Subject: Corded robotic pool cleaner for our own label

Hello,

We sell pool care products to home owners and want to add a corded robotic pool cleaner, made for us under contract. We expect to sell 12,000 a year. It must clean the floor, walls and waterline of pools up to 12 x 6 m, in tile, liner or paint, within a two-hour cycle. It should move at least 15 cubic metres of water an hour and hold 2 litres of leaves and sand. Drain covers can stand 20 mm proud of the floor.

It runs from the poolside unit we already sell: 24 V DC, 210 W, with 18 m of floating cable, two cores of 1.5 mm² in a 10 mm sheath. The cleaner itself is to be rated at 150 W. It must be IP68 at 3 m, in chlorinated or salt water, and will often be left in the sun.

Our customers are not mechanics. They must be able to empty and rinse the filter without tools and without turning the machine over. They will lift it out by hand while it is still full of water, so allow 200 N. They will also drag it in by its cable, so allow 100 N there. It should weigh no more than 12 kg dry, without cable, and fit a locker space of 500 x 600 x 550 mm high.

We need a factory cost below 290 euros, without the poolside unit. The maker is a plastics moulder that assembles by hand. Its largest press takes parts up to about 550 mm across, and for metal it has only a saw and a small lathe.

Please send us a proposal.

Regards,
Product management

The designer's answer:

**What the pool asks**

Three cases matter: driving on the floor, climbing to the waterline, and being lifted out full. On the floor the machine should be nearly weightless, yet stay down. At the waterline part of it leaves the water and its weight comes back. I take half of a 10 kg machine, 49 N, as the pull it then needs. Lifting puts 200 N on the handle.

**Pressing it to the wall with its own pump**

The water that is filtered can also hold the machine on. I put one propeller upright in the middle, drawing through the floor and blowing out at the top. A pump at one end would leave more room inside, but would press one roller harder than the other.

The propeller is 65.6 mm across with a 15.4 mm hub, so its annulus is 3,190 mm². Its blades rise 15 mm in 84 degrees, or 64 mm a turn. At 2,800 rpm that is 3.0 m/s without slip, or 34 m³/h. I expect about half, 17 m³/h, still to be tested. The jet then runs at 1.5 m/s and pushes with 4.7 kg/s x 1.5 m/s = 7 N. The duct leaves about 1.3 mm round the blade tips.

Foam in the grip, under the crown and in the rollers trims the machine to about 0.4 kg heavy in water, by estimate. On a wall that is 4 N to hold with 7 N of thrust, so the rollers need a friction of about 0.6. Hence PVA foam sleeves rather than hard tyres.

**Two baskets from above**

A single bag under the floor is cheap, but the owner would have to turn the machine over. The middle is taken by the pump, so I place a basket at each end, under its own lid. Each holds about 1.3 litres round a raised throat, 2.6 together. A silicone flap on the throat keeps the dirt in when the pump stops. To rinse one, the owner slides a latch by 4 mm, swings the lid through 90 degrees and lifts the basket out.

Water takes the easiest way, so the long joints round the filters lap or butt: deck under shell, side plates on tub and shell, detent plates on the wall round the handle's slots. Sixteen 9 mm holes with flaps let the tub run empty as it is lifted.

**One traction motor for both rollers**

Two gearmotors would steer like a tank. Two of this size take the rating to 110 + 2 x 40 = 190 W, over the 150 W allowed. Two smaller ones would fit, but still need a second gearhead, pair of seals and motor bridge. The cost aim decides for one. Turning is then done by pulsing the pump, with a gyro watching the heading.

The gearmotor gives 2.5 N m at 100 rpm. A 22-tooth pulley drives a 40-tooth hub on each 112 mm roller, so the rollers turn at 55 rpm. The pull is 2.5 x 40/22 / 0.056 = 81 N, against the 49 N needed. Speed is 19 m/min over a width of 324 mm, or 6.3 m²/min: one pass over a 72 m² floor takes 12 minutes.

The pulley sits 176 mm from each roller. Gears of these pitch radii, 17.5 and 31.8 mm, would need idlers to span that, so I use bought T5 belts, 8 mm wide with aramid cords. If one belt takes all the rated torque it pulls 2.5 / 0.0175 = 143 N. I estimate it is good for 190 N. A roller on an eccentric tensions each belt, set through a hole in the side plate.

Rubber tracks run outside the rollers. Their lugs stand 16.5 mm above the floor, so they bite only on steps and edges. An eccentric on the front roller's hub also rocks a silicone brush under the motor box.

**Keeping the water out of the electrics**

Both motors and the board share one box. Two boxes would need a second long seal and a cable between them. The lid squeezes a 3 mm O-ring into a 2.4 mm groove, by a fifth, and each shaft passes two lip seals with grease between them. At 3 m the pressure is 0.03 MPa. On a 3 mm wall spanning 62 mm that gives 0.03 x 62² / 8 = 14 N mm per mm, or about 10 MPa, which is modest for glass-filled polypropylene.

The cable has 2 x 18 x 0.0178 / 1.5 = 0.43 ohm and drops 2.7 V at 6.3 A, which leaves 21.3 V for motors rated at 24 V. If the pump slows in step, it moves only 17 x 21.3 / 24 = 15 m³/h and pushes with 5.5 N, so its motor must be wound for 2,800 rpm at about 21 V, as it then draws a little more current. The cable slides through a rubber boss in the shell, is held in a ribbed clamp on the box, and ends in a screwed M12 coupling. The clamp takes the pull, so the coupling does not.

**A handle that lifts, floats and sets the course**

The grip's ends are floats. Longer arms would right the machine better, but the locker allows 550 mm; with the grip 257 mm from its pivots it stands 485 mm high when upright. The pivots lock at three places in slots in the shell. Set at opposite ends, they put the handle across the machine at about 13 degrees.

Half the lifting load, 100 N, acts on each pivot pin about 12 mm from the middle of the shell's wall, and stresses its flattened neck to about 2 MPa. Treated as a beam between its pivots, the hollow grip sees about 11 MPa. Four screws between shell and chassis carry about 50 N each.

**Materials and moulds**

At 12,000 a year, moulds pay. A thermoformed shell would have cheaper tooling, but hinge bearings, screw wells and bosses would all be added by hand. I mould it in one piece, 444 mm wide, which the press can take; the handle is the widest piece, at 506 mm against 550. Shell, lids, covers and handle are ASA for the sun, mostly at a 2.5 mm wall to save mass. Chassis, side plates and motor box are PP with 30% glass. Wheels, hubs and bushes are acetal, which can run wet. Lids, side plates, side covers and bushes are the same at both ends or sides, so one mould serves each.

Only the axles are turned: hexagon bar, sawn to length and machined at the ends. The roller tubes are extruded PVC.

**Putting it together**

The motor box is closed and leak-tested first, then screwed into the chassis from below. Brush, nozzles and filters follow. The top is built up with lids and handle, lowered on, and screwed down through the open lids. Then the machine is turned over. The rollers lie in cradles in the chassis until the side plates take their axles. For service, the covers, E-clips and side plates come off in that order, the near plate only once the belts are slackened.

**Check against the brief**

- Size: met, 450 x 518 x 485 mm with the handle upright, in a space of 500 x 600 x 550.
- Mass: met by estimate, 10 kg against 12; to be weighed.
- Rating: met, 24 V and 150 W for the two motors.
- Flow of 15 m³/h: to be tested at the end of the 18 m cable, with the pump motor wound for it.
- Debris: met on volume, about 2.6 litres to the brim against 2; the flow with 2 litres inside is to be tested.
- Floor and walls in two hours: met on speed, as one pass in a pool 3 m deep takes (72 + 36 x 3) / 6.3 = 29 minutes; coverage depends on steering, to be tested.
- Walls: to be tested; 7 N of thrust against 4 N of weight leaves little margin.
- Waterline: missed by these sums; how high it gets is to be tested. The drive could pull 49 N, but even at a friction of 1 the thrust holds only 7 N, so no more than about 3 N of the machine can rise out of the water. A thrust of 49 N would take a jet of 3.9 m/s and 49 x 3.9 / 2 = 96 W in the water alone, too much for a 110 W pump motor. The buyer must say whether cleaning to just under the surface is enough.
- Drain cover of 20 mm: to be tested. With the nozzles up there are about 25 mm under the belly, but the rollers must first climb the cover. For fine sand the nozzles slide down by only 4 mm, which keeps them 26 - 4 = 22 mm up; a travel of 20 mm would leave 6 mm, and they would strike the cover. What the short travel costs in fine sand has to be tested, as has whether the 2 mm over the cover remain once the soft foam rollers are squeezed and worn.
- IP68 at 3 m: to be tested.
- Sun, chlorine and salt water: to be tested, chlorine above all on the acetal parts and the NBR shaft seals; the latch and button springs are of 316 stainless, since salt water may pit 304.
- Lifting at 200 N: stresses are low in pins and grip by the sums above; the shell's wall round the slots is still to be tested.
- Cable pull of 100 N: to be tested.
- Filter without tools: met, though for one of the baskets the handle must first be swung to the other end.
- Cost: not costed; parts, moulds and hand assembly must be priced against the 290 euros before release. One traction motor, shared moulds and a single sealed box serve it.

One weak spot stays open: at the controller's limit of 3.5 N m, a belt that takes everything sees 200 N, above my 190 N. That needs one roller jammed and the tracks passing on none of the load, and it may cost a belt. The limit must come down to 3 N m, which gives 3 / 0.0175 = 171 N, and the belt's maker must confirm the 190 N.

**Waterline too high**

The buyer's answer on the waterline holds up release. If cleaning to just under the surface is not enough, another way to press the machine to the wall within 150 W has to be worked out; the model that follows has none.

design.py (build123d, millimetres) builds the pieces and their assembly, and ends with product, the parts list, where each made piece names the folder of its shop programs. Its other words: bodies: what moves as one, the first standing still; joins: how the copies of a body hold; joints: a tree, each at 0 in the pose drawn; stops: copies that meet at the end of a range; loops: pins that close a linkage; couples: gears, screws, belts and cables; rolls: how it runs on the floor; springs: their two ends; cables: drawn only; order: each copy with the way it comes from, and how far; show: about six seconds of the product at work; along: threaded on before the wire is fixed; in_place: wound, tied or threaded where it sits; limbs: a latch, tab or flap that bends as part of its piece; yearly: how many are made in a year; spec: the ratings, loads, sizes and flows of such a product; drives: what moves each axis. Part 1 of 4:

FILE: design.py
"""Corded, tracked pool cleaner: one traction motor, one pump motor, two filter baskets and a float handle."""
import math
from bisect import bisect
from functools import cache
from itertools import accumulate

from build123d import *


WALL = 2.5  # of the outer mouldings
DRAFT = 0.6  # degrees
PLAY = 0.3  # between mouldings that move
BOTH = (1, -1)
CUT, KEEP = Mode.SUBTRACT, Mode.INTERSECT

# Screws for plastics, by their thread: (pilot hole, clearance hole, boss)
S29, S35, S42 = (2.3, 3.2, 6.2), (2.8, 3.9, 7.4), (3.4, 4.6, 8.6)
WELL_D, WELL_BOSS = 9, 14.6  # hollow posts in which a screw's head sinks

# Running gear
ROLLER_X, ROLLER_D = 169, 112
ROLLER_Z = ROLLER_D / 2
FOAM_IN, FOAM_OUT = 13, 162
FLANGE_D = 77
TRACK_IN, TRACK_W = 183, 25
TRACK_R, TRACK_T = 27.5, 4  # inside of the band round a wheel, and its thickness
LUGS, LUG_W, LUG_H = 37, 18.5, 8
COG_W, COG_H, COG_LONG = 16, 6, 16  # the track's inner teeth
ROAD_X, ROAD_Z = 55, 42
ROAD_R = ROAD_Z - ROLLER_Z + TRACK_R

# Shell: a dome about a cross axis, crowned across
DOME_Z, CROWN_R = 90, 1150
DOME = [(0, 220.5), (10, 219.6), (20, 217.2), (30, 214.2), (40, 209.9), (50, 207.1), (60, 205.7), (70, 205.7), (80, 207.3), (90, 210), (100, 213)]  # (degrees from upright, radius)
SKIRT_Z, LIP_Z, LIP_OUT, LIP_BEVEL = 106, 119, 4, 3.5
CORNER_R = 4
ARCH_TOP, ARCH_R = 158, 391.5  # upper edge of the side covers
ARCH_Z = ARCH_TOP - ARCH_R
SHELL_LAP = 4  # how far the shell reaches down behind a side cover
# Its flanks: (half width, at this height, lean inward, radius of the upright bow, radius of the bow in plan)
SHOULDER, FLARE, RECESS = (203, 176, 0.16, 420, 1000), (206.4, ARCH_TOP, 0.4, math.inf, 3850), (181.5, 257, 0.018, math.inf, -310)
CREASE = [(-175, 226), (-100, 177.5), (-55, 166), (0, 162), (55, 166), (100, 177.5), (175, 226)]  # where the flare ends
PAD_X, PAD_Y, PAD_TOP, PAD_R = 72.5, 198, 225, 13
PAD_WALL = 4  # round the slot, where the handle bears
PIVOT_Z, SLOT_L, SLOT_W, SLOT_R = 203.5, 125, 16, 0.8
BULGE_X, BULGE_Y, BULGE_A, BULGE_B, BULGE_TURN = 80, 168, 25, 15, 12
DIMPLE_R, DIMPLE_Y, DIMPLE_Z = 130, 235, 395.5
OVAL_A, OVAL_B, OVAL_TOP, OVAL_SEAT = 53, 81, 303, 292
GRILLE_D, GRILLE_HUB, GRILLE_RING, SPOKES = 67, 18, 47, 12
GRILLE_SCREW_Y, VENT_Y, VENT_D = 68, 98, 3
BOSS_X, BOSS_Z, BOSS_HOLE, INLET_D = -131, 169.5, 26, 13  # cable boss
BOSS_BACK = -7.5
BOSS_STEPS = [(22, 0), (22, 2), (21, 3), (20.5, 8), (14, 8), (13.5, 18)]  # (radius, height)
SPRUE_Y, SPRUE_D = -48, 7  # under the outlet, where the sprue is drilled out
TRIM_X, TRIM_Y, TRIM_LOW, TRIM_TOP, TRIM_WEB = 48, (-160, -50), 208, 277, 12  # trim float
TRIM_SCREWS = [(s * TRIM_X / 2, sum(TRIM_Y) / 2) for s in BOTH]
RIB_T, CROWN_RIB_X, CROWN_RIB_Z = 1.2, 44.5, TRIM_TOP + 1  # two ribs from flank to flank carry the crown against the pump's suction
POST_X, POST_Y, POST_TOP = 148, 140, 140  # screws between shell and chassis, under the lids

# Lids: corners as (degrees on the dome, y)
LID_PROUD, LID_GAP, LEDGE_W, LID_EDGE_R = 1, 0.8, 5, 1
LID_TILT = 28  # the line in which the lid leaves its mould, and square to which the latch slides
LID_EDGE = [(16.9, 0), (13.9, 136), (33, 160), (54, 170), (57, 0)]
SILL_Z = 200
WING_RIM = [(43.6, 0), (39, 45), (27, 63), (36, 113), (47, 148), (50.3, 0)]
WING_FLOOR = [(45.6, 0), (40.6, 52), (31.5, 71), (38, 107), (45.3, 127), (47.9, 0)]
WING_DEEP = 3
HINGE_X, HINGE_Z, HINGE_D, HINGE_W = 172, 178, 6, 60
KEEPER_Y = 42
RAIL_SCREW_X, RAIL_SCREW_Y, RAIL_EAR_Z = 38, 168, 244
FINGER, FINGER_BEVEL = [(32.8, 0), (36, 42), (42.3, 0)], (4, 2)  # the opening for the fingers; width and depth of its bevel
# In a lid's own frame: x down its slope, z outward
LATCH_X, LATCH_L, LATCH_W, LATCH_TRAVEL = -4, 11.7, 35.4, 4
THUMB_R, THUMB_DEEP = 6, 0.8  # the groove along a latch
TRAY_Z, BOLT_TOP, BOLT_NOSE = 206, 209.6, -39.3
TRAY = [(-29, 21), (-20, 31), (-8, 31), (2, 21), (20, 21)]  # half of its outline
TRAY_SCREWS = [(-14, s * 26) for s in BOTH]
LATCH_SPRING_X, LATCH_SPRING_L, LATCH_SPRING_D = -29, 16, 6
FOOT_X, FOOT_Y, FOOT_Z, FOOT_T = (57.5, 83.5), 41, 180, 3.5
FOOT_SCREWS = [(x, s * 35) for x in (62, 78) for s in BOTH]
NECK_R, NECK_T, NECK_TURN, SPOKE_T = 33, 4, 225.6, 4.5  # the hinge's swan neck
CHEEK_IN = 10  # from the hinge's axis to the inner edge of its bearings

# Side covers and the plates behind them
COVER_Y, COVER_PANEL_Y, COVER_RIM_Y, COVER_BOTTOM = 244, 231, 216, 35.5
COVER_END, COVER_END_R = (163, 68.5), 33
COVER_CROWN = (114.5, 80, 14.4)  # height of the ridge, a distance from it, and how far the face falls back there
COVER_SHOULDER, COVER_EAR, COVER_EDGE_R = 186, [(181, 103), (193.5, 104.6)], 6
RELIEF_TOP, RELIEF_R = 68, 290
NOTCH_X, NOTCH_Z, NOTCH_R = (55, 41), 49, 5
CAP_X, CAP_Z, CAP_D, CAP_SEAT_Y, CAP_HOLE = 161, 72.5, 56.5, 241.6, 48
CAP_SKIRT, CAP_BORE = 11, 44.6  # depth and bore of a cap's skirt
TONGUE_W, TONGUE_ROOT, TONGUE_SLIT, TONGUE_BARB = 10, 8, 1.2, 0.5  # its two spring tongues, and their reach behind the hole's edge
COVER_SCREWS = [(s * 29.3, 114) for s in BOTH]
PLATE_Y, PLATE_T, PLATE_BOSS_Y = 212, 3, 229
STANDOFFS = [(s * x, z) for x, z in ((92, 64), (105, 122)) for s in BOTH]
STANDOFF_Y = 168
PEG_D, PEG_END_Y = 7, 186
BUTT, ROOF_VENT, SPANNER_HOLE = 0.05, (6, 4), 20  # where two mouldings meet to keep the pump from drawing past the filters; air vent; way to a tensioner

# Handle, in its own frame: z along the arms
LEAN = 20
GRIP_Z, FLOAT_W, FLOAT_H, FLOAT_R, FLOAT_IN, FLOAT_SEAM, FLOAT_OUT = 257, 78, 48, 18, 136, 218, 246
ARM = [(0, 9.5, 222, 244), (50, 14.3, 222, 251), (100, 18.5, 221, 252), (150, 21.6, 217, 250), (200, 23.3, 209, 246), (250, 24.4, 198, 239)]  # (z, half width, inner y, outer y)
ARM_SEAM = [(233, -20), (235.5, 100), (FLOAT_SEAM, 233)]  # (y, z) of the seam between an arm and its cover
BAR = [(0, 18, 239, 273.5), (75, 18.9, 235.5, 274.4), (150, 19.8, 226, 275.3), (225, 20.7, 205, 276.2)]  # (y, half width, underside, top)
RIDGES, RIDGE_PITCH, RIDGE_R, RIDGE_H = 11, 10, 16, 2
ARM_SCREWS = [(50, 221.6), (188, 210.8)]  # (z, y of the head's seat)
HUB_D, HUB_BORE, HUB_IN, HUB_OUT, HUB_FLOOR, NOSE_D, NOSE_IN = 39, 32, 212, 253, 216, 28, 200.7
BUTTON_D, BUTTON_OUT, BUTTON_TRAVEL = 27, 259, 5.5
PIN_D, PIN_BORE, PIN_HEAD_D, PIN_HEAD_Y, PIN_HEAD_T, STOPS = 23, 11.4, 31, 220.3, 4, 4
AIR_SLIT, FLOOD_Z, SEAM_NOTCH = 4, (22, 28), 1.5  # the handle floods at the arms' feet and vents over the floats
DIAGONAL = 14  # degrees that a pivot can rock in its slot, for the diagonal setting
LOCK_D, LOCK_T, LOCK_Y, LOCK_END_Y = 21, 4.5, 190, 228
CIRCLIP_SHAFT, CIRCLIP_GROOVE, CIRCLIP_FROM, CIRCLIP_TO = 15, 14.3, 1.5, 2.6  # groove for DIN 471 - 15 x 1, from the pin's end
SLIDE = 45  # travel of the pivots to each side of the middle
RAIL_HALF, RAIL_BACK_Y, RAIL_EAR_W, GUSSET_T = 15, 175, 14, 2
DETENT_L, DETENT_W, DETENT_T = 136, 32.6, 3
DETENT_PEGS = [(s * x, z) for x, z in ((24, 12.6), (20, -12.6)) for s in BOTH]  # they let the plate on one way up only

# Chassis
FLOOR_Z, TUB_T, TUB_Y, DECK_Z = 32, 3, 158, 116.5
DECK_END, DECK_CORNER, DECK_Y, WING_X = 207, 186.5, 214.2, 165
DECK_STEP = (174, 182)  # here the deck steps down, to lap under the ledge inside the shell's lip
CRADLE_Y, CRADLE_PLAY = 9, 0.4  # ribs in which a roller lies until the side plates hold it
TUNNEL_X, TUNNEL_Z, TUNNEL_VENT = 44, 62, (10, 30, 5)  # for the oscillating brush; (from, to, height) of an air vent in each end wall
INLET_X, INLET_W, INLET_L, COLLAR_Z = 88, 20, 170, 58
NOZZLE_Z, NOZZLE_TRAVEL, NOZZLE_SQUEEZE, NOZZLE_WAYS = 26, 4, 0.25, 4  # drawn down, a nozzle still clears a drain cover of 20
DRAIN_X, DRAIN_D, DRAIN_PITCH, DRAINS = 65.5, 9, 20, 8
DRAIN_SHIFT = -27  # from an inlet's flap to the drain's

# Filters
BASKET_FOOT, BASKET_MOUTH = (71.8, 104.3, 120), (70.3, 128.7, 122)  # (inner x, outer x, half length)
BASKET_RIM, BASKET_TOP, BASKET_T = 196, 205, 2
CATCH_Z, CATCH_W, CATCH_OUT, CATCHES = 200, 12, 1, (-70, 70)
BAIL_X, BAIL_TOP = 112, 237
MESH_L, MESH_H, MESH_T, MESH_Z = 218, 126, 0.3, 132
THROAT_X, THROAT_Y, THROAT_Z = (81, 98), 78, 100  # its bore and its top, on which the flap lies
FLAP_X, FLAP_T, FLAP_ROOT, STRIP_T = (77, 101), 1, 83.5, 3
FLAP_SCREWS = [(80, s * 86) for s in BOTH]
DRAIN_SCREWS = [(x + DRAIN_SHIFT, y) for x, y in FLAP_SCREWS]

# Motor box and drive
BOX_X, BOX_NEAR, BOX_FAR, BOX_FLOOR, BOX_RIM, BOX_T = 31, -138, 108, 74, 140, 3  # inside at the rim
BOX_FLANGE, BOX_FLANGE_T, BOX_R, TOWER_D, SCREW_OUT = 15, 4.4, 8, 66, 10.5
BOX_FEET = [(s * 21, y) for s in BOTH for y in (-130, 70)]  # the near pair stands by the tub's wall, under the belts' pull
LID_SCREWS = [(s * (BOX_X + SCREW_OUT), -125 + 55 * k) for s in BOTH for k in range(5)] + [(s * 25.5, y) for s in BOTH for y in (BOX_NEAR - SCREW_OUT, BOX_FAR + SCREW_OUT)]
ORING_D, ORING_OUT, GROOVE_W, GROOVE_H = 3, 3.8, 4, 2.4
DRIVE_Z, DRIVE_FACE, DRIVE_SHAFT, MOTOR_REST_Y = 105, 137, 10, -35
CROSS_PIN_D, CROSS_PIN_L, CROSS_PIN_Y = 4, 24, 165.5
PUMP_FACE, PUMP_SHAFT, PUMP_END, FLAT, MOTOR_PCD = 212, 8, 252, 1, 42
GEARBOX_D, GEARBOX_L, DRIVE_MOTOR_D, DRIVE_MOTOR_L, PUMP_MOTOR_D, PUMP_MOTOR_L = 52, 48, 48, 60, 57, 76
SHOULDER_D, SHOULDER_L, MOTOR_THREAD, MOTOR_TAPPED = 5, 6, 8, 10  # shoulder screws M4
SCREW_RING, SCREW_GLAND = 1.5, (7.4, 2)  # the cord of an O-ring on each shoulder, and its counterbore, which squeezes it by a fifth
MOTOR_WALL, SPIGOT_D, SEAL_W, SEALS = 5, 18, 7, ((22, 2.5), (24, 10.5))  # (seal's outside, its seat from the motor's face)
MOTOR_PITCH = MOTOR_PCD / 8**0.5
MOTOR_SCREWS = [(s * MOTOR_PITCH, t * MOTOR_PITCH) for s in BOTH for t in BOTH]
PROP_Z, PROP_D, PROP_HUB, BLADES, BLADE_ARC, BLADE_RISE, DUCT_Z = 233, 65.6, 15.4, 3, 84, 15, 234
BLADE_HALF = (0.7, 1.1, 1.3, 1.3, 1.2, 1, 0.6)  # half thickness, from the leading edge
CABLE_D, CLAMP_Y, CLAMP_Z, CLAMP_W, CLAMP_T, CLAMP_BITE, CLAMP_RIBS = 10, -130, 156, 14, 3, 0.5, (-5, 0, 5)
CLAMP_SCREWS = [(0, CLAMP_Y + s * 12.5) for s in BOTH]
POWER_Y, POWER_THREAD, POWER_PANEL, POWER_SPOT = 90, 16, 2, 27  # panel plug M12 with a thread M16 x 1.5
POWER_TAIL, POWER_FLANGE, POWER_NOSE, POWER_TOP = -12, 5, 14, 58  # levels of it and of the cable's coupling, from the lid's top
BOARD_W, BOARD_L, BOARD_T, BOARD_Y, BOARD_Z = 56, 116, 1.6, 44, 84
BOARD_HOLES = [(s * 23, t * 53) for s in BOTH for t in BOTH]
CONNECTORS = {"supply": (2, 3.96), "phase": (3, 3.96), "hall": (5, 2.5)}  # ways and pitch, JST VH and XH
SOCKETS = {"J1": ("supply", 0, 46), "J2": ("phase", 0, 4), "J3": ("phase", 10, -50), "J4": ("hall", -9, -50), "J5": ("hall", -18, -3)}
BELT_PITCH, BELT_TEETH, BELT_W, PULLEY_TEETH, HUB_TEETH = 5, 103, 8, 22, 40  # T5
PULLEY_IN, PULLEY_WEB, PULLEY_OUT, PULLEY_FLANGE_D, NAVE_D = 162.5, (171, 172.6), 181, 41, 15.6
IDLER_X, IDLER_D, IDLER_JOURNAL, IDLER_THROW, IDLER_PEG = 50, 32, 18.4, 2.5, 10
IDLER_SLACK = 70  # degrees from the level: so an eccentric holds its roller furthest from the belt
IDLER_SEAT, IDLER_HEAD, IDLER_TOP, IDLER_AF = 159, (181.2, 182.7), 187.7, 12  # levels of a tensioner's eccentric, and its hexagon
SERRATIONS, SERRATION_R, SERRATION_H = 36, (8.4, 11), 0.6
AXLE_AF, JOURNAL_D, WHEEL_OUT = 10, 8, 210
BUSH_D, BUSH_FLANGE_D, BUSH_OUT, BUSH_SEAT, BUSH_SLIT = 14, 20, 222.8, 8.2, 4  # the last two from the side plate's inner face
CLIP_Y, CLIP_GROOVE, AXLE_END = 223.9, (6, 0.8), 227  # groove for DIN 6799 - 6: diameter, width
HEX_LEAD = (4.6, 2.4)  # where the hexagon's lead-in starts, and its length out to a radius of 7
TUBE_D, TUBE_T, TUBE_KEYS, FLOOD_D = 63, 2.5, 4, 5
CORE_D, CORE_BORE = 52, 12

# Oscillating brush: its link swings behind the side cover's notch
THROW, ECCENTRIC_D, STRAP_W, LINK_PEG = 8.5, 42, 5, 5.6
LINK_PIN, LINK_H, LINK_Y, LINK_T = (-22.5, 41), 19, 166.5, 4
LINK_SHANK = [(66, -9.5), (88, -3), (190, -3), (182, 29), (134, 7.5), (88, 7.5), (66, 9.5)]  # from the pin; it passes under a stand-off
LINK_SLOT = (5.5, 57, 5.5)  # from, to, width
BRUSH_BOSS_Y = LINK_Y - LINK_T - 0.8
BRUSH_AT, BRUSH_TURN, BRUSH_L, BRUSH_REACH, BRUSH_SQUARE, BRUSH_JOURNAL = (-29.5, 52.5), 58.5, 306, 58, 7, 10
BRUSH_HALF, BRUSH_SCREW_Y = 6, BRUSH_L / 2 - 6

NEAR = Rot(90, 0, 0)  # pieces of a side are drawn as seen from that side, z pointing outward
HALF_TURN = Rot(0, 0, 180)
ACROSS = Rot(0, 90, 0)  # z along x
ENDS = (Location(), HALF_TURN)
SIDES = (NEAR, HALF_TURN * NEAR)
LID_FRAME = Pos(0, 0, DOME_Z) * Rot(0, LID_TILT, 0)


def slope(degrees):
    return math.tan(math.radians(degrees))


def polar(r, degrees, about=(0, 0)):
    return about[0] + r * math.cos(math.radians(degrees)), about[1] + r * math.sin(math.radians(degrees))


def mirrored(x, y):
    return [(a * x, b * y) for a in BOTH for b in BOTH]


def pin(d, z0, z1, draft=DRAFT):
    """A round peg or core pin, d across at z0 and drafted toward z1."""
    plane, high = Plane((0, 0, z0), x_dir=(1, 0, 0), z_dir=(0, 0, z1 - z0)), abs(z1 - z0)
    return Solid.make_cone(d / 2, d / 2 - high * slope(draft), high, plane) if draft else Solid.make_cylinder(d / 2, high, plane)


def pilot(screw, z0, z1):
    """The cored hole in which a screw cuts its thread, with its mouth at z0."""
    return pin(screw[0] + 0.15, z0, z1)


def socket_bore(d, z0, z1, draft=0.0, lead=0.5):
    """A bore with a lead-in at its mouth, z0."""
    way = math.copysign(1, z1 - z0)
    return turned((0, z0), (d / 2 + lead, z0), (d / 2, z0 + way * lead), (d / 2 - abs(z1 - z0) * slope(draft), z1), (0, z1))


def peg(d, z0, z1, draft=DRAFT, lead=0.4):
    """A peg with a lead-in at its tip, z1."""
    way, r = math.copysign(1, z1 - z0), d / 2 - abs(z1 - z0) * slope(draft)
    return turned((0, z0), (d / 2, z0), (r, z1 - way * lead), (r - lead, z1), (0, z1))


def block(x0, x1, y0, y1, z0, z1):
    return Solid.make_box(abs(x1 - x0), abs(y1 - y0), abs(z1 - z0), Plane((min(x0, x1), min(y0, y1), min(z0, z1))))


def tapered(x0, x1, y0, y1, z0, z1, r=0, draft=DRAFT):
    """A block with corner radius r, of this size at z0 and drafted toward z1."""
    less = abs(z1 - z0) * slope(draft)
    with BuildPart() as part:
        for z, e in ((z0, 0), (z1, less)):
            with BuildSketch(Plane(((x0 + x1) / 2, (y0 + y1) / 2, z))):
                size = abs(x1 - x0) - 2 * e, abs(y1 - y0) - 2 * e
                RectangleRounded(*size, r - e) if r else Rectangle(*size)
        loft(ruled=True)
    return part.part


def raised(sketch, high):
    """A sketch's outline, extruded upward with draft."""
    part = Solid.extrude_taper(sketch.sketch.face(), sketch.sketch.face().normal_at() * high, DRAFT)
    level = sketch.sketch.face().center().Z
    return part if part.center().Z > level else part.mirror(Plane.XY.offset(level))


def turned(*profile):
    """A body of revolution about z through these (radius, z)."""
    with BuildPart() as part:
        with BuildSketch(Plane.XZ):
            with BuildLine():
                Polyline(*profile, close=True)
            make_face()
        revolve(axis=Axis.Z)
    return part.part


# ---------------------------------------------------------------- shell and lids
def on_dome(angle, y, depth=0.0):
    k = min(int(abs(angle) // 10), len(DOME) - 2)
    r = DOME[k][1] + (DOME[k + 1][1] - DOME[k][1]) * (abs(angle) / 10 - k) - y * y / (2 * CROWN_R) - depth
    return Vector(r * math.sin(math.radians(angle)), y, DOME_Z + r * math.cos(math.radians(angle)))


@cache
def dome(depth):
    """All that lies deeper than this under the dome's face."""
    angles = [-a for a, _ in DOME[:0:-1]] + [a for a, _ in DOME]
    sections = []
    for y in (-240, 0, 240):
        points = [on_dome(a, y, depth) for a in angles]
        sections.append(Wire([Edge.make_spline(points, parameters=angles), Edge.make_line(points[-1], points[0])]))
    return Solid.make_loft(sections)


def flank_y(flank, x, z):
    half, level, lean, upright_r, plan_r = flank
    return half - lean * (z - level) - (z - level) ** 2 / (2 * upright_r) - x * x / (2 * plan_r)


def flanks(flank, depth, levels, reach=230):
    """What lies between a side face and its mirror image."""
    sections = []
    for z in levels:
        end, middle = flank_y(flank, reach, z) - depth, flank_y(flank, 0, z) - depth
        bows = [Edge.make_bezier((s * reach, s * end, z), (0, s * (2 * middle - end), z), (-s * reach, s * end, z)) for s in BOTH]
        sections.append(Wire([bows[0], Edge.make_line(bows[0] @ 1, bows[1] @ 0), bows[1], Edge.make_line(bows[1] @ 1, bows[0] @ 0)]))
    return Solid.make_loft(sections)


def lid_seat(grow, depth, draft):
    """An upright, drafted plug on a lid's outline, wider than it by grow at that depth."""
    top, corner, side, foot, _ = (on_dome(a, y, WALL - LID_PROUD) for a, y in LID_EDGE)
    sections = []
    for z in (SILL_Z - 20, 320):
        out = lambda p: grow + slope(draft) * (z - p.Z + depth)
        a = (top.X - out(top), 0)
        b = (corner.X - out(corner) - 0.6, corner.Y + 0.6 * out(corner))
        c = (side.X - 0.25 * out(side), side.Y + out(side))
        d = (foot.X + 30, foot.Y + out(foot) + 4)
        flip = lambda p: (p[0], -p[1])
        with BuildSketch(Plane.XY.offset(z)) as outline:
            with BuildLine():
                ThreePointArc(flip(b), a, b)
                ThreePointArc(b, c, d)
                Line(d, flip(d))
                ThreePointArc(flip(d), flip(c), flip(b))
            make_face()
            fillet(outline.vertices().sort_by(Axis.X)[:2], max(6 + grow, 2))
        sections.append(outline.sketch.face().outer_wire())
    return Solid.make_loft(sections, ruled=True) & block(0, 230, -230, 230, SILL_Z + (-grow + LID_GAP), 330)


@cache
def shell_body(depth):
    """The shell as a solid, this far under its outer face."""
    with BuildPart() as flare:
        with BuildSketch(Plane.XZ):
            with BuildLine():
                crease = Spline(*[(x, z - depth) for x, z in CREASE])
                Polyline(crease @ 1, (225, 226), (225, 85), (-225, 85), (-225, 226), crease @ 0)
            make_face()
        extrude(amount=240, both=True)
        add(flanks(FLARE, 1.08 * depth, (80, 240)), mode=KEEP)
    with BuildPart() as pad:
        with BuildSketch(Plane.XZ) as face:
            Polygon((-PAD_X - 1.5 + depth, 150), (PAD_X + 1.5 - depth, 150), (PAD_X - depth, PAD_TOP - depth), (-PAD_X + depth, PAD_TOP - depth), align=None)
            fillet(face.vertices().group_by(Axis.Y)[-1], PAD_R - depth)
        extrude(amount=210, both=True)
        with BuildSketch(Plane.YZ):
            Polygon(*[(s * (PAD_Y - slope(DRAFT) * (z - PIVOT_Z) - depth * PAD_WALL / WALL), z) for s, z in ((-1, 140), (1, 140), (1, 240), (-1, 240))], align=None)
        extrude(amount=100, both=True, mode=KEEP)
        if not depth:
            fillet([e for e in pad.edges() if abs(e.center().Y) > 190 and e.center().Z > 160], WALL)
    with BuildPart() as bulge:
        for z, e in ((215, 1.3), (305, -0.3)):
            with BuildSketch(Plane((BULGE_X, BULGE_Y, z))):
                Ellipse(BULGE_A + e - depth, BULGE_B + e - depth, rotation=BULGE_TURN)
        loft(ruled=True)
        add(dome(depth + 0.7), mode=KEEP)
    with BuildPart() as dish:  # the outlet lies in a shallow dish
        for z, a, b in ((OVAL_SEAT - depth, 0.3, 0.3), (298 - depth / 2, 0.6, 0.6), (312 - depth / 2, 11, 29)):
            with BuildSketch(Plane.XY.offset(z)):
                Ellipse(OVAL_A + a + depth, OVAL_B + b + depth)
        loft(ruled=True)
    with BuildPart() as lip:
        add(dome(depth - LIP_OUT))
        add(flanks(FLARE, 1.08 * depth + 1.5, (86, LIP_Z - depth if depth else LIP_Z + LIP_BEVEL)), mode=KEEP)
        if not depth:
            chamfer([e for e in lip.faces().sort_by(Axis.Z)[-1].edges() if abs(e.center().X) > 150], LIP_BEVEL)
    with BuildPart() as body:
        add(flanks(SHOULDER, 1.08 * depth, (100, 155, 210, 265, 320)))
        add(flare.part)
        add(dome(depth), mode=KEEP)
        if not depth:
            crown = body.faces().sort_by(SortBy.AREA)[-1]
            fillet([e for e in crown.edges() if abs(e.center().Y) > 140], CORNER_R)
        with BuildPart(mode=CUT):  # the recess round the handle's slot
            with BuildSketch(Plane.XZ):
                with BuildLine():
                    crease = Spline(*[(x, z - depth - 0.6) for x, z in CREASE])
                    Polyline(crease @ 1, (175, 280), (-175, 280), crease @ 0)
                make_face()
            extrude(amount=240, both=True)
            add(flanks(RECESS, depth, (140, 290)), mode=CUT)
        add(pad.part)
        add(lip.part)
        add([place * b for place in ENDS for b in (bulge.part, bulge.part.mirror(Plane.XZ))])
        with Locations(*[Pos(0, s * DIMPLE_Y, DIMPLE_Z) * Rot(0, 90, 0) for s in BOTH]):
            Sphere(DIMPLE_R + depth, rotation=(0, 0, 180), mode=CUT)
        add(dish.part, mode=CUT)
        seat = lid_seat(LID_GAP + depth, depth, 1.5 if depth < WALL else -1.5) - dome(WALL - LID_PROUD + PLAY + depth)
        add([place * seat for place in ENDS], mode=CUT)
    return body.part


BOSS_AXIS = Vector(BOSS_X / FLARE[4], -1, FLARE[2]).normalized()  # square to the flare
BOSS_AT = Vector(BOSS_X, -flank_y(FLARE, BOSS_X, BOSS_Z), BOSS_Z)
KEEPER_Z = HINGE_Z - HINGE_D / 2 - 0.15


def make_shell():
    with BuildPart() as room:
        add(shell_body(WALL))
        fittings = [Pos(x, y) * pin(WELL_BOSS, POST_TOP - 1.5, 215, -DRAFT) for x, y in mirrored(POST_X, POST_Y)]
        fittings += [place * Pos(POST_X, s * POST_Y + t * 4) * tapered(0, 40, -0.8, 0.8, 175, 215, draft=-DRAFT) for place in ENDS for s in BOTH for t in BOTH]
        fittings += [Pos(x, y) * pin(S35[2], RAIL_EAR_Z, 290, -DRAFT) for x, y in mirrored(RAIL_SCREW_X, RAIL_SCREW_Y)]
        web = tapered(-RIB_T / 2, RIB_T / 2, RAIL_SCREW_Y, PAD_Y, RAIL_EAR_Z, 290, draft=-DRAFT)  # ties a rail's boss to the flank
        fittings += [place * Pos(s * RAIL_SCREW_X, 0) * web for place in ENDS for s in BOTH]
        fittings += [Pos(s * CROWN_RIB_X, 0) * tapered(-RIB_T / 2, RIB_T / 2, -PAD_Y, PAD_Y, CROWN_RIB_Z, 305, draft=-DRAFT) for s in BOTH]
        fittings += [Pos(x, y) * pin(S29[2], KEEPER_Z, 210, -DRAFT) for x, y in mirrored(HINGE_X, KEEPER_Y)]
        fittings += [Pos(0, s * GRILLE_SCREW_Y) * pin(S35[2], OVAL_SEAT - 13, OVAL_SEAT, -DRAFT) for s in BOTH]
        fittings += [Pos(*at) * f for at in TRIM_SCREWS for f in (pin(S42[2], TRIM_TOP - TRIM_WEB, 310, -DRAFT), tapered(-0.7, 0.7, -12, 12, TRIM_TOP, 310, draft=-DRAFT))]
        cheek = tapered(HINGE_X - CHEEK_IN, 195, HINGE_W / 2 + 0.7, HINGE_W / 2 + 3, KEEPER_Z, 210, draft=-DRAFT)
        fittings += [place * c for place in ENDS for c in (cheek, cheek.mirror(Plane.XZ))]
        add(fittings, mode=CUT)
    with BuildPart() as shell:
        add(shell_body(0))
        add(room.part, mode=CUT)
        add(skirt_line(), mode=CUT)
        add([place * lid_seat(LID_GAP - LEDGE_W, 0, 1.5) for place in ENDS], mode=CUT)
        # bearings of the lids' hinges, open downward
        with BuildSketch(Plane.XZ):
            with Locations(*[(s * HINGE_X, HINGE_Z - 3) for s in BOTH]):
                SlotCenterToCenter(6, HINGE_D + PLAY, rotation=90)
        extrude(amount=HINGE_W / 2 + 4, both=True, mode=CUT)
        # slots of the handle, hole of the cable boss
        with BuildSketch(Plane.XZ):
            with Locations((0, PIVOT_Z)):
                SlotOverall(SLOT_L, SLOT_W)
        extrude(amount=PAD_Y + 2, both=True, mode=CUT)
        fillet([e for e in shell.edges(Select.LAST) if abs(abs(e.center().Y) - PAD_Y) < 0.2 and abs(e.center().Z - PIVOT_Z) < SLOT_W / 2 + 0.1 and abs(e.center().X) < SLOT_L / 2 + 0.1], SLOT_R)
        add(NEAR * Pos(BOSS_X, BOSS_Z) * pin(BOSS_HOLE, 185, 215, 0), mode=CUT)
        # outlet, vents for the trapped air, screw wells and pilot holes
        holes = [pin(GRILLE_D + 8, OVAL_SEAT - 5, OVAL_SEAT + 1, 0)]
        holes += [Pos(0, s * VENT_Y) * pin(VENT_D, 295, 315, 0) for s in BOTH]
        holes += [Pos(0, s * GRILLE_SCREW_Y) * pilot(S35, OVAL_SEAT + 0.1, OVAL_SEAT - 14) for s in BOTH]
        holes += [Pos(0, SPRUE_Y) * pin(SPRUE_D, OVAL_SEAT - 5, OVAL_SEAT + 1, 0)]
        holes += [Pos(*at) * pilot(S42, TRIM_TOP - TRIM_WEB, TRIM_TOP + 24) for at in TRIM_SCREWS]
        well = [pin(WELL_D, POST_TOP + 3, 215, -DRAFT), pin(S42[1], POST_TOP - 1, POST_TOP + 4, 0), pin(S42[2] + PLAY, POST_TOP, POST_TOP - 2, -10)]
        holes += [Pos(x, y) * hole for x, y in mirrored(POST_X, POST_Y) for hole in well]
        holes += [Pos(x, y) * pilot(S35, RAIL_EAR_Z, RAIL_EAR_Z + 24) for x, y in mirrored(RAIL_SCREW_X, RAIL_SCREW_Y)]
        holes += [Pos(x, y) * pilot(S29, KEEPER_Z, KEEPER_Z + 20) for x, y in mirrored(HINGE_X, KEEPER_Y)]
        add(holes, mode=CUT)
    return shell.part


def skirt_line():
    """All that lies under the shell's lower edge."""
    with BuildPart() as below:
        with BuildSketch(Plane.XZ):
            with Locations(Pos(0, ARCH_Z) * Rot(0, 0, -90)):
                Circle(ARCH_R - SHELL_LAP)
            with Locations((0, SKIRT_Z / 2)):
                Rectangle(600, SKIRT_Z)
        extrude(amount=300, both=True)
    return below.part


def on_lid(angle, y, depth=0.0):
    return (LID_FRAME.inverse() * Pos(on_dome(angle, y, depth - LID_PROUD))).position


def lid_dome(depth):
    return LID_FRAME.inverse() * dome(depth - LID_PROUD)


@cache
def lid_body(depth):
    """The dome under a lid's face, with the wing-shaped hollow."""
    def wing(spots, under, level=None):
        a, b, c, d, e, f = (on_lid(*spot, under + depth) for spot in spots)
        a, b, c, d, e, f = (p if level is None else Vector(p.X, p.Y, level) for p in (a, b, c, d, e, f))
        m = lambda p: Vector(p.X, -p.Y, p.Z)
        runs = [(m(c), m(b), a, b, c), (c, d, e), (e, f, m(e)), (m(e), m(d), m(c))]
        return Wire([Edge.make_spline(list(run), parameters=list(range(len(run)))) for run in runs])

    hollow = Solid.make_loft([wing(WING_FLOOR, 0, 160), wing(WING_FLOOR, WING_DEEP + 0.9), wing(WING_RIM, -0.6), wing(WING_RIM, 0, 235)], ruled=True)
    with BuildPart() as body:
        add(lid_dome(depth))
        add(hollow - lid_dome(depth + WING_DEEP), mode=CUT)
    return body.part


def finger_outline(grow, level):
    upper, tip, lower = (on_lid(*spot) for spot in FINGER)
    with BuildSketch(Plane.XY.offset(level)) as lens:
        with BuildLine():
            ThreePointArc((tip.X, tip.Y), (upper.X, 0), (tip.X, -tip.Y))
            ThreePointArc((tip.X, -tip.Y), (lower.X, 0), (tip.X, tip.Y))
        make_face()
        fillet(lens.vertices(), 4)
        if grow:
            offset(amount=grow)
    return lens.sketch


def cup_joint():
    """All that lies under the face in which a lid meets its finger cup."""
    return Pos(17, 0, 208) * Rot(0, 16.7, 0) * block(-150, 150, -100, 100, -80, 0)


def latch_slot(grow, draft):
    half = LATCH_W / 2 + PLAY + grow
    return tapered(LATCH_X - grow, LATCH_X + LATCH_L + LATCH_TRAVEL + grow, -half, half, BOLT_TOP + 0.1, 222, r=5.8 + grow, draft=draft)


def make_lid():
    top, corner, side, foot, low = (on_lid(*spot, WALL) for spot in LID_EDGE)
    flat = lambda p, s=1: (p.X, s * p.Y)
    with BuildPart() as collar:
        extrude(finger_outline(2, 222), amount=-28, taper=DRAFT)
        add(cup_joint(), mode=CUT)
    with BuildPart() as room:
        add(lid_body(WALL))
        fittings = [Pos(*at) * pin(S29[2], TRAY_Z, 222, -DRAFT) for at in TRAY_SCREWS]
        fittings += [Pos(*at) * pin(S29[2], FOOT_Z, 200, -DRAFT) for at in FOOT_SCREWS]
        fittings += [tapered(-31, -8, s * 11, s * 12.5, BOLT_TOP + 0.2, 222, draft=-DRAFT) for s in BOTH]  # ribs over the latch
        fittings.append(latch_slot(1.5, -DRAFT))  # a rim that lies on the bolt, which so shuts the slot
        add([*fittings, collar.part], mode=CUT)
    with BuildPart() as lid:
        with BuildSketch(Plane.XY.offset(150)) as outline:
            with BuildLine():
                ThreePointArc(flat(corner, -1), flat(top), flat(corner))
                ThreePointArc(flat(corner), flat(side), flat(foot))
                ThreePointArc(flat(foot), flat(low), flat(foot, -1))
                ThreePointArc(flat(foot, -1), flat(side, -1), flat(corner, -1))
            make_face()
            fillet(outline.vertices(), 7)
        extrude(amount=80, dir=(0, 0, 1))
        add(lid_body(0), mode=KEEP)
        fillet(max(lid.faces().filter_by(lambda f: f.center().Z > 190 and f.normal_at().Z > 0.5), key=lambda f: f.area).outer_wire().edges(), LID_EDGE_R)
        add(room.part, mode=CUT)
        extrude(finger_outline(0, 222), amount=-30, taper=-DRAFT, mode=CUT)
        face = max(lid.faces().filter_by(lambda f: f.normal_at().Z > 0.5), key=lambda f: f.area)
        chamfer(min(face.inner_wires(), key=lambda w: w.length).edges(), *FINGER_BEVEL, reference=face)
        add(latch_slot(0, DRAFT), mode=CUT)
        add([Pos(*at) * pin(S29[0], TRAY_Z - 1, TRAY_Z + 8, 0) for at in TRAY_SCREWS], mode=CUT)
        add([Pos(x, y) * pilot(S29, FOOT_Z, FOOT_Z + 6 + (FOOT_X[1] - x) / 3) for x, y in FOOT_SCREWS], mode=CUT)
    return lid.part


CUP_FLOOR = 184


def make_finger_cup():
    """The cup under a lid's opening, with the tray in which the latch slides."""
    with BuildPart() as cup:
        extrude(finger_outline(2.3, 210), amount=CUP_FLOOR - 210, taper=2)
        fillet(cup.faces().sort_by(Axis.Z)[0].edges(), 4)
        add(cup_joint(), mode=KEEP)
        with BuildSketch(Plane.XY.offset(TRAY_Z)):
            Polygon(*[(x, -y) for x, y in TRAY], *TRAY[::-1], align=None)
        extrude(amount=-WALL)
        add([tapered(-28, 10, s * (LATCH_W / 2 + PLAY), s * (LATCH_W / 2 + PLAY + 2), TRAY_Z, TRAY_Z + 3, draft=0) for s in BOTH])
        add(tapered(LATCH_SPRING_X + LATCH_SPRING_L, LATCH_SPRING_X + LATCH_SPRING_L + WALL, -3, 3, TRAY_Z, TRAY_Z + 6.5))
        add(cup_room(), mode=CUT)
        add([Pos(*at) * pin(S29[1], TRAY_Z - 4, TRAY_Z + 1, 0) for at in TRAY_SCREWS], mode=CUT)
    return cup.part


def cup_room():
    with BuildPart() as room:
        extrude(finger_outline(0.3, 210), amount=CUP_FLOOR + 2 - 210, taper=2)
        fillet(room.faces().sort_by(Axis.Z)[0].edges(), 2)
    return room.part


def make_latch():
    low, x1, tail = TRAY_Z + 0.2, LATCH_X + LATCH_L, LATCH_X + LATCH_L + LATCH_TRAVEL - PLAY
    with BuildPart() as latch:
        add(tapered(LATCH_X, x1, -LATCH_W / 2, LATCH_W / 2, BOLT_TOP - 2.4, 222, r=5.7))
        add(Pos(LATCH_X, 0, 217.2) * Rot(0, -10, 0) * block(-5, 20, -20, 20, 0, 10), mode=CUT)
        fillet(latch.faces().sort_by(Axis.Z)[-1].edges(), 1.5)
        add(Pos(LATCH_X, 0, 217.2) * Rot(0, -10, 0) * Pos(LATCH_L / 2, 0, THUMB_R - THUMB_DEEP) * NEAR * pin(2 * THUMB_R, -LATCH_W, LATCH_W, 0), mode=CUT)
        with BuildSketch(Plane.XY.offset(low)):  # the bolt
            Polygon((BOLT_NOSE, -11), (-30, -LATCH_W / 2), (tail, -LATCH_W / 2), (tail, LATCH_W / 2), (-30, LATCH_W / 2), (BOLT_NOSE, 11), align=None)
        extrude(amount=BOLT_TOP - low, dir=(0, 0, 1))
        chamfer(latch.edges().filter_by(Axis.Y).group_by(Axis.X)[0].sort_by(Axis.Z)[0], 2.4)
        add(tapered(LATCH_SPRING_X - 2.5, LATCH_SPRING_X, -3.5, 3.5, BOLT_TOP, BOLT_TOP + 2.4, draft=0))
        add(block(LATCH_SPRING_X, LATCH_X - 2, -3.5, 3.5, low - 1, BOLT_TOP + 1), mode=CUT)
        add(tapered(LATCH_X + 2.3, x1 - 2.3, -LATCH_W / 2 + 2.3, LATCH_W / 2 - 2.3, low - 1, 215.4, r=3.4), mode=CUT)
    return latch.part


HINGE_AT = (LID_FRAME.inverse() * Pos(HINGE_X, 0, HINGE_Z)).position


def make_hinge_arm():
    """Swan neck that takes a lid round the shell's sill."""
    at, end = (HINGE_AT.X, HINGE_AT.Z), 180 - math.degrees(math.asin((FOOT_Z - 1 - HINGE_AT.Z) / (NECK_R + NECK_T)))
    r, long = HINGE_D / 2, HINGE_W / 2 + 5.5
    with BuildPart() as arm:
        for y in (-HINGE_W / 2, 0, HINGE_W / 2):
            less = slope(DRAFT) * abs(y)
            with BuildSketch(Plane.XZ.offset(y)):
                with Locations(at):
                    Circle(NECK_R + NECK_T - less)
                    Circle(NECK_R + less, mode=CUT)
                Polygon(at, polar(80, end + 2 * less, at), polar(80, NECK_TURN + 6 - 2 * less, at), align=None, mode=KEEP)
                with Locations(polar((NECK_R + 1) / 2, NECK_TURN, at)):
                    Rectangle(NECK_R + 1, SPOKE_T - 2 * less, rotation=NECK_TURN)
                with Locations(at):
                    Circle(r + 1 - less)
        loft(ruled=True)
        for y in (-FOOT_Y, 0, FOOT_Y):  # the foot under the lid
            less = slope(DRAFT) * (abs(y) - FOOT_SCREWS[0][1])
            with BuildSketch(Plane.XZ.offset(y)):
                with Locations((sum(FOOT_X) / 2, FOOT_Z)):
                    Rectangle(FOOT_X[1] - FOOT_X[0] - 2 * less, FOOT_T - less, align=(Align.CENTER, Align.MAX))
        loft(ruled=True)
        with Locations(Pos(HINGE_AT) * NEAR):
            add(turned((0, -long), (r - 0.5, -long), (r, 0.5 - long), (r, long - 0.5), (r - 0.5, long), (0, long)))
            add(turned((0, -long), (1.8, -long), (1.45, 0), (1.8, long), (0, long)), mode=CUT)
        add([Pos(*spot) * pin(S29[1], FOOT_Z - 5, FOOT_Z + 1, 0) for spot in FOOT_SCREWS], mode=CUT)
    return arm.part


def make_hinge_keeper():
    """Shuts both bearings of a lid's hinge from below."""
    with BuildPart() as keeper:
        with BuildSketch():
            with Locations((2.5, 0)):
                RectangleRounded(15, 2 * KEEPER_Y + 10, 3)
            with Locations((-2, 0)):
                Rectangle(15, HINGE_W + 1, mode=CUT)
            with Locations(*[(0, s * KEEPER_Y) for s in BOTH]):
                Circle(S29[1] / 2, mode=CUT)
        extrude(amount=-3)
    return keeper.part


@cache
def outlet_body(depth):
    with BuildPart() as crown:
        with BuildSketch(Plane.XZ):
            with BuildLine():
                top = ThreePointArc((-60, OVAL_TOP - 4.5 - depth), (0, OVAL_TOP - depth), (60, OVAL_TOP - 4.5 - depth))
                Polyline(top @ 1, (60, 270), (-60, 270), top @ 0)
            make_face()
        revolve(axis=Axis((0, 0, OVAL_TOP - 1100), (1, 0, 0)), revolution_arc=12)
    with BuildPart() as body:
        for z, e in ((OVAL_SEAT - bool(depth), 0), (OVAL_TOP + 1, 0.3)):
            with BuildSketch(Plane.XY.offset(z)):
                Ellipse(OVAL_A - e - depth, OVAL_B - e - depth)
        loft(ruled=True)
        add(crown.part.rotate(Axis((0, 0, OVAL_TOP - 1100), (1, 0, 0)), -6), mode=KEEP)
        scoop = tapered(-10 - depth, 10 + depth, GRILLE_SCREW_Y - 9 - depth, 100, OVAL_SEAT + WALL - 1.6 * depth, 310, r=9.9 + depth, draft=-6)
        add([place * scoop for place in ENDS], mode=CUT)
    return body.part


def make_outlet():
    """The oval on top, with the grille and the propeller's duct."""
    with BuildPart() as grille:
        add(pin(GRILLE_RING + 1.6, OVAL_TOP + 1, OVAL_TOP - 6))
        add(pin(GRILLE_RING - 1.6, OVAL_TOP + 1, OVAL_TOP - 6, -DRAFT), mode=CUT)
        add(pin(GRILLE_HUB, OVAL_TOP + 1, OVAL_TOP - 8))
        with PolarLocations(0, SPOKES, 180 / SPOKES):
            add(tapered(5, GRILLE_D / 2 + 2, -1.1, 1.1, OVAL_TOP + 1, OVAL_TOP - 8))
        add(pin(GRILLE_HUB - 4.6, OVAL_TOP - 9, OVAL_TOP - WALL), mode=CUT)
    with BuildPart() as outlet:
        add(outlet_body(0))
        add(outlet_body(WALL), mode=CUT)
        add(pin(GRILLE_D + 6.4, OVAL_TOP - 2, DUCT_Z))
        add(pin(GRILLE_D, OVAL_TOP + 1, DUCT_Z - 1, -DRAFT) - grille.part, mode=CUT)
        add(grille.part & pin(GRILLE_D + 2, OVAL_TOP - 9, OVAL_TOP - 2, 0))
        add([Pos(0, s * GRILLE_SCREW_Y) * pin(S35[1], OVAL_SEAT - 1, OVAL_TOP, 0) for s in BOTH], mode=CUT)
    return outlet.part


def make_trim_float():
    """Closed-cell foam under the crown, over the gearmotor: with it the cleaner weighs about 0.4 kg in water and rights itself.."""
    with BuildPart() as foam:
        add(tapered(-TRIM_X, TRIM_X, *TRIM_Y, TRIM_LOW, TRIM_TOP, r=10, draft=1))
        fillet(foam.faces().sort_by(Axis.Z)[-1].edges(), 5)
        with Locations(*TRIM_SCREWS):
            add([pin(14, TRIM_TOP - TRIM_WEB, TRIM_LOW, -1), pin(S42[2] - 0.6, TRIM_TOP, TRIM_TOP - TRIM_WEB, -1)], mode=CUT)
    return foam.part


BOSS_PLANE = Plane(BOSS_AT, x_dir=Vector(0, 1, 0).cross(BOSS_AXIS).cross(BOSS_AXIS), z_dir=BOSS_AXIS)


def make_cable_boss():
    """Stepped rubber boss, threaded on the floating cable and buttoned into the shell. The cable slides in its inner lip; the clamp on the motor box takes the pull."""
    lean = math.degrees(math.acos(-BOSS_AXIS.Y))
    with BuildPart() as boss:
        add(turned((0, 0), *BOSS_STEPS, (0, BOSS_STEPS[-1][1])))
        fillet(boss.edges().filter_by(GeomType.CIRCLE).filter_by(lambda e: e.radius in (BOSS_STEPS[3][0], BOSS_STEPS[5][0])), 1.5)
        add((Rot(0, lean, 0) * pin(BOSS_HOLE - 0.2, -10, 10, 0)) & block(-20, 20, -20, 20, -WALL - 0.1, 0))
        add(Pos(-1, 0) * turned((0, -WALL - 0.1), (15.5, -WALL - 0.1), (15.5, -WALL - 1), (12, BOSS_BACK), (0, BOSS_BACK)))
        add(turned((0, -9), (CABLE_D / 2, -9), (CABLE_D / 2, -3), (INLET_D / 2 - 0.2, 2), (INLET_D / 2, 19), (0, 19)), mode=CUT)
        fillet(boss.faces().sort_by(Axis.Z)[-1].inner_wires()[0].edges(), 1.5)
    return boss.part


# ---------------------------------------------------------------- side covers, drawn with z = 0 on the side plate
def arch(x, less=0.0):
    return x, ARCH_Z + math.sqrt((ARCH_R - less) ** 2 - x * x)


@cache
def cover_body(depth):
    (x, z), r, flip = COVER_END, COVER_END_R - depth, lambda p: (-p[0], p[1])
    z_of = lambda y: y - PLATE_Y - depth
    ridge, span, fall = COVER_CROWN
    low, high = ridge - span, ridge + span
    with BuildPart() as bolster:  # the face is crowned across the arch
        with BuildSketch(Plane.YZ):
            with BuildLine():
                crown = ThreePointArc((low, z_of(COVER_Y - fall)), (ridge, z_of(COVER_Y)), (high, z_of(COVER_Y - fall)))
                Polyline(crown @ 1, (high, -20), (low, -20), crown @ 0)
            make_face()
        revolve(axis=Axis((0, ARCH_Z, 0), (0, 0, 1)), revolution_arc=90)
    with BuildPart() as body:
        with BuildSketch(Plane.XY.offset(-8 - bool(depth)), mode=Mode.PRIVATE) as outline:
            with BuildLine():
                shoulder, cheek, heel = arch(COVER_SHOULDER - depth * 0.7, depth), polar(r, 13, (x, z)), (x, z - r)
                ThreePointArc(flip(shoulder), (0, ARCH_TOP - depth), shoulder)
                for s in (lambda p: p, flip):
                    Line(s(shoulder), s(cheek))
                    ThreePointArc(s(cheek), s(polar(r, -40, (x, z))), s(heel))
                Line(heel, flip(heel))
            make_face()
            fillet(outline.vertices().group_by(Axis.Y)[-1], 8 - depth)
        add(raised(outline, 45))
        add(bolster.part.rotate(Axis((0, ARCH_Z, 0), (0, 0, 1)), -45), mode=KEEP)
        add(Pos(0, RELIEF_TOP - RELIEF_R) * Rot(0, 0, -90) * pin(2 * (RELIEF_R + depth), z_of(COVER_PANEL_Y), 40, -4), mode=CUT)
        fillet(body.faces().filter_by(lambda f: f.center().Z > 22).sort_by(SortBy.AREA)[-1].edges(), COVER_EDGE_R - depth)
        for level, e in ((-10, depth - 0.2), (22, depth + 0.2)):
            with BuildSketch(Plane.XY.offset(level)) as notch:
                Polygon((NOTCH_X[0] + 1.25 * e, 30), (NOTCH_X[1] + e / 2, NOTCH_Z + e), (-NOTCH_X[1] - e / 2, NOTCH_Z + e), (-NOTCH_X[0] - 1.25 * e, 30), align=None)
                fillet(notch.vertices().group_by(Axis.Y)[-1], NOTCH_R + e)
        loft(ruled=True, mode=CUT)
        fillet([e for e in body.edges() if NOTCH_X[1] < abs(e.center().X) < NOTCH_X[0] and e.center().Y < COVER_BOTTOM + depth + 1 and e.bounding_box().size.Z > 10], NOTCH_R - depth)
        add([Pos(s * CAP_X, CAP_Z) * pin(CAP_D + 0.8 + 2 * depth, z_of(CAP_SEAT_Y), 40, -3) for s in BOTH], mode=CUT)
    return body.part


def cover_rim():
    """All that lies inside a side cover's rim: the shell's flank above, the side plate below."""
    with BuildPart() as inside:
        with BuildSketch(Plane.XZ):
            with BuildLine():
                edge = ThreePointArc((-230, 230.2 - PLATE_Y), (0, 208.6 - PLATE_Y), (230, 230.2 - PLATE_Y))
                Polyline(edge @ 1, (230, -50), (-230, -50), edge @ 0)
            make_face()
        extrude(amount=200, both=True)
        add(block(-230, 230, -20, 100, -50, COVER_RIM_Y - PLATE_Y))
    return inside.part


def make_side_cover():
    seat = PLATE_BOSS_Y - PLATE_Y
    with BuildPart() as room:
        add(cover_body(WALL))
        add([Pos(*at) * pin(11.4, seat, 40, -DRAFT) for at in COVER_SCREWS], mode=CUT)
    with BuildPart() as cover:
        add(cover_body(0))
        for s in BOTH:  # the pointed ears under the shell's corners
            with BuildSketch(Plane.XY.offset(8)):
                Polygon(*[(s * x, z) for x, z in (arch(COVER_SHOULDER - 12, 0.8), *COVER_EAR, arch(COVER_EAR[1][0], 0.3))][::s], align=None)
            extrude(amount=17, taper=DRAFT)
        add(room.part, mode=CUT)
        add(cover_rim(), mode=CUT)
        add([Pos(s * CAP_X, CAP_Z) * pin(CAP_HOLE, 24, 40, 0) for s in BOTH], mode=CUT)
        add([Pos(*at) * hole for at in COVER_SCREWS for hole in (pin(7, seat + WALL, 40, -DRAFT), pin(S35[1], seat - 1, seat + 4, 0))], mode=CUT)
    return cover.part

def make_cover_cap():
    """Snaps into a side cover, over the end of an axle, by two tongues that spring from the far end of its skirt."""
    r, neck, crest, less = CAP_D / 2, CAP_HOLE / 2 - 0.1, CAP_HOLE / 2 + TONGUE_BARB, CAP_SKIRT * slope(DRAFT)
    bore, catch = CAP_BORE / 2, -WALL - 0.2
    with BuildPart() as cap:
        with BuildSketch(Plane.XZ):
            with BuildLine():
                face = ThreePointArc((0, 3.2), (r / 2, 2.9), (r - 0.8, 2))
                Polyline(face @ 1, (r, 1.2), (r, 0), (neck, 0), (neck - less, 1 - CAP_SKIRT), (neck - less - 0.5, -CAP_SKIRT), (bore + less, -CAP_SKIRT), (bore, 0), (0, 0.8), face @ 0)
            make_face()
        revolve(axis=Axis.Z)
        barb = turned((crest - 1, catch), (crest, catch), (crest, catch - 0.5), (crest - 1, catch - 3.2))  # pressed in from behind the cover to free the cap
        add(barb & block(-r, r, -TONGUE_W / 2, TONGUE_W / 2, -CAP_SKIRT, 0))
        with BuildSketch(Plane.YZ) as slit:
            Rectangle(TONGUE_W + 2 * TONGUE_SLIT, TONGUE_ROOT, align=(Align.CENTER, Align.MAX))
            with Locations((0, -TONGUE_SLIT)):
                Rectangle(TONGUE_W, TONGUE_ROOT, align=(Align.CENTER, Align.MAX), mode=CUT)
            fillet(slit.vertices().group_by(Axis.Y)[0], 0.5)
        extrude(amount=r, both=True, mode=CUT)
    return cap.part


def make_side_plate():
    """Carries the axles' bushes and the road wheels outside a track, and roofs the track over."""
    top, foot, less = PLATE_T, STANDOFF_Y - PLATE_Y, SHELL_LAP + BUTT
    with BuildPart() as plate:
        with BuildSketch():
            with BuildLine():
                ThreePointArc(arch(-180, less), arch(0, less), arch(180, less))
                for s in BOTH:
                    Line(arch(s * 180, less), (s * (ROLLER_X + 18), ROLLER_Z))
                    ThreePointArc((s * (ROLLER_X + 18), ROLLER_Z), (s * (ROLLER_X + 13), ROLLER_Z - 13), (s * (ROLLER_X - 4), COVER_BOTTOM + 1.5))
                    Polyline((s * (ROLLER_X - 4), COVER_BOTTOM + 1.5), (s * 50.5, COVER_BOTTOM + 1.5), (s * 41, 49.6), (0, 49.6))
            make_face()
        extrude(amount=top, dir=(0, 0, 1))
        r, deep, arched = ARCH_R - less - BUTT, TUB_Y + BUTT - PLATE_Y, Pos(0, ARCH_Z) * Rot(0, 0, -90)
        add(arched * turned((r, 0), (r - 0.55, deep), (r - 2.65, deep), (r - 3.2, 0)) & tapered(-WING_X - 4, WING_X + 4, 60, 200, 0, deep - 1))
        add(arched * turned((r, top), (r - 0.05, top + 3.5), (r - 1.95, top + 3.5), (r - 2, top)) & tapered(-WING_X - 4, WING_X + 4, 60, 200, top, top + 4))  # a lip under the shell's edge
        add(tapered(-ROOF_VENT[0] / 2, ROOF_VENT[0] / 2, 140, 160, deep + ROOF_VENT[1], deep - 1, draft=-DRAFT), mode=CUT)
        ribs = [tapered(-160, 160, z - 1, z + 1, top, top + 7) for z in (80, 100)] + [tapered(x - 1, x + 1, 62, 113, top, top + 6) for x in (-135, -70, 0, 70, 135)]
        add(ribs)
        add([Pos(*at) * pin(S35[2], PLATE_BOSS_Y - PLATE_Y, top, -DRAFT) for at in COVER_SCREWS])
        add([Pos(s * ROLLER_X, ROLLER_Z) * pin(BUSH_FLANGE_D, top, BUSH_SEAT) for s in BOTH])
        add([Pos(*at) * pin(WELL_BOSS, 0, foot - 1.5) for at in STANDOFFS])
        for s in BOTH:
            with Locations((s * ROAD_X, ROAD_Z)):
                add(pin(9.8, 0, -4, 0))
                add(peg(PEG_D, -4, PEG_END_Y - PLATE_Y))
                add(pilot(S35, PEG_END_Y - PLATE_Y, 0.5), mode=CUT)
            add(Pos(s * ROLLER_X, ROLLER_Z) * socket_bore(BUSH_D, 0, BUSH_SEAT + 1), mode=CUT)
        with Locations(*STANDOFFS):
            add([pin(WELL_D, foot + 3, top + 1, -DRAFT), pin(S42[1], foot - 1, foot + 4, 0), pin(S42[2] + 0.3, foot, foot - 2, -10)], mode=CUT)
        add([Pos(*at) * pilot(S35, PLATE_BOSS_Y - PLATE_Y, 2) for at in COVER_SCREWS], mode=CUT)
        add([Pos(*at) * pin(SPANNER_HOLE, 0, top + 8, -DRAFT) for at in IDLER_PEGS], mode=CUT)
    return plate.part


# ---------------------------------------------------------------- handle
def half_oval(plane, half, high, power, lean):
    """Half of a full oval on the plane's x axis; its flanks lean in by the draft."""
    turns = [k * math.pi / 400 for k in range(401)]
    rise = [math.sin(t) ** (2 / power) if 0 < k < 400 else 0 for k, t in enumerate(turns)]
    back = slope(lean) * abs(high)
    fine = [Vector((half - back * r) * math.copysign(abs(math.cos(t)) ** (2 / power), math.cos(t)), high * r) for t, r in zip(turns, rise)]
    run = [0, *accumulate((b - a).length for a, b in zip(fine, fine[1:]))]
    spots = [(bisect(run, s := run[-1] * k / 12) - 1, s) for k in range(1, 12)]
    points = [fine[0], *(fine[i] + (fine[i + 1] - fine[i]) * ((s - run[i]) / (run[i + 1] - run[i])) for i, s in spots), fine[-1]]
    ways = [Vector(-back, way * high).normalized() * (run[-1] / 12) for way in BOTH]
    return plane * Edge.make_spline(points, ways, parameters=list(range(13)), scale=False)


def seam_y(z):
    (a, za), (b, zb), (c, zc) = ARM_SEAM
    return a * (z - zb) * (z - zc) / ((za - zb) * (za - zc)) + b * (z - za) * (z - zc) / ((zb - za) * (zb - zc)) + c * (z - za) * (z - zb) / ((zc - za) * (zc - zb))


def arm_body(outer, depth):
    """The inner or the outer half of an arm, reaching a little past the seam."""
    sections, way = [], 1 if outer else -1
    for z, half, y0, y1 in ARM:
        base = seam_y(z) - way * (3.5 + depth / 2)
        bow = half_oval(Plane((0, base, z)), half - depth, (y1 if outer else y0) - way * depth - base, 2.8, 1.5)
        sections.append(Wire([bow, Edge.make_line(bow @ 1, bow @ 0)]))
    return Solid.make_loft(sections)


def past_seam(gap=0.0):
    """All that lies outside the seam of the far arm."""
    a, b, c = ((y + gap, z) for y, z in ARM_SEAM)
    with BuildPart() as beyond:
        with BuildSketch(Plane.YZ):
            with BuildLine():
                ThreePointArc(a, b, c)
                Polyline(c, (c[0], 330), (330, 330), (330, -70), (a[0], -70), a)
            make_face()
        extrude(amount=90, both=True)
    return beyond.part


def float_body(depth, end, r):
    """A float from its seam to its rounded end."""
    way, sections = math.copysign(1, end - FLOAT_SEAM), []
    for y in (FLOAT_SEAM - way * (1 + depth), end - way * depth):
        less = depth + slope(1) * (y - FLOAT_SEAM) * way
        big, small, x = 300 - less, FLOAT_H / 2 - 0.4 - less, (FLOAT_W - FLOAT_H) / 2 + 0.4
        turn = math.degrees(math.acos(x / (big - small)))
        joint, crown = polar(small, turn, (x, 0)), big - math.sqrt((big - small) ** 2 - x * x)
        with BuildLine(Plane((0, y, GRIP_Z), x_dir=(1, 0, 0), z_dir=(0, -1, 0))) as oval:
            for s in BOTH:
                ThreePointArc((s * joint[0], -s * joint[1]), (s * (x + small), 0), (s * joint[0], s * joint[1]))
                ThreePointArc((s * joint[0], s * joint[1]), (0, s * crown), (-s * joint[0], s * joint[1]))
        sections.append(Wire(oval.edges()))
    with BuildPart() as body:
        add(Solid.make_loft(sections, ruled=True))
        fillet(body.faces().sort_by(Axis.Y)[0 if way < 0 else -1].edges(), r - depth)
    return body.part


def bar_body(depth, rows):
    sections = []
    for y, half, low, top in rows:
        plane = Plane((0, y, (low + top) / 2), x_dir=(0, 0, 1), z_dir=(0, 1, 0))
        sections.append(Wire([half_oval(plane, (top - low) / 2 - depth, s * (half - depth), 2.7, 1.5) for s in BOTH]))
    return Solid.make_loft(sections)


OUTWARD = Rot(-90, 0, 0)  # z along the handle's +y


@cache
def handle_room():
    """The hollow of the handle's far half, which a side core forms."""
    with BuildPart() as room:
        add(bar_body(WALL, BAR))
        add(float_body(WALL, FLOAT_IN, FLOAT_R))
        add(arm_body(False, WALL))
        add(OUTWARD * pin(HUB_D - 0.6, HUB_IN, HUB_OUT, 0), mode=CUT)
        add([Pos(0, 0, z) * OUTWARD * pin(8.4, y - 5, 250) for z, y in ARM_SCREWS], mode=CUT)
    return room.part


def pin_shank(play):
    """The pivot pin's shank, from its head to the circlip."""
    return pin(PIN_D + play, PIN_HEAD_Y, LOCK_Y + CIRCLIP_TO)


def stop_lugs(outside, turn, z0, z1):
    """Sectors round the shank. Those of a pin's head and those in the handle's boss leave room for the swing between them."""
    half = 90 / STOPS - LEAN / 2 - 0.1
    with BuildPart() as lug:
        with BuildSketch(Plane.XY.offset(z0)):
            Circle(outside / 2)
            Polygon((0, 0), polar(outside, -half), polar(outside, half), align=None, mode=KEEP)
            Circle(PIN_D / 4, mode=CUT)
        extrude(amount=z1 - z0, taper=DRAFT)
    return [Rot(0, 0, turn + 360 * k / STOPS) * lug.part for k in range(STOPS)]


def hub_room():
    with BuildPart() as room:
        add(pin(HUB_BORE - 0.4, HUB_FLOOR, HUB_OUT + 1, -DRAFT))
        add(stop_lugs(HUB_BORE + 2, 180 / STOPS, HUB_FLOOR, PIN_HEAD_Y - PLAY), mode=CUT)
        add(pin_shank(0.5))
        with PolarLocations(HUB_BORE / 2 - 1.7, STOPS, 180 / STOPS):  # each lug is cored out
            add(pin(2.4, PIN_HEAD_Y, HUB_FLOOR - 1.5))
    return OUTWARD * room.part
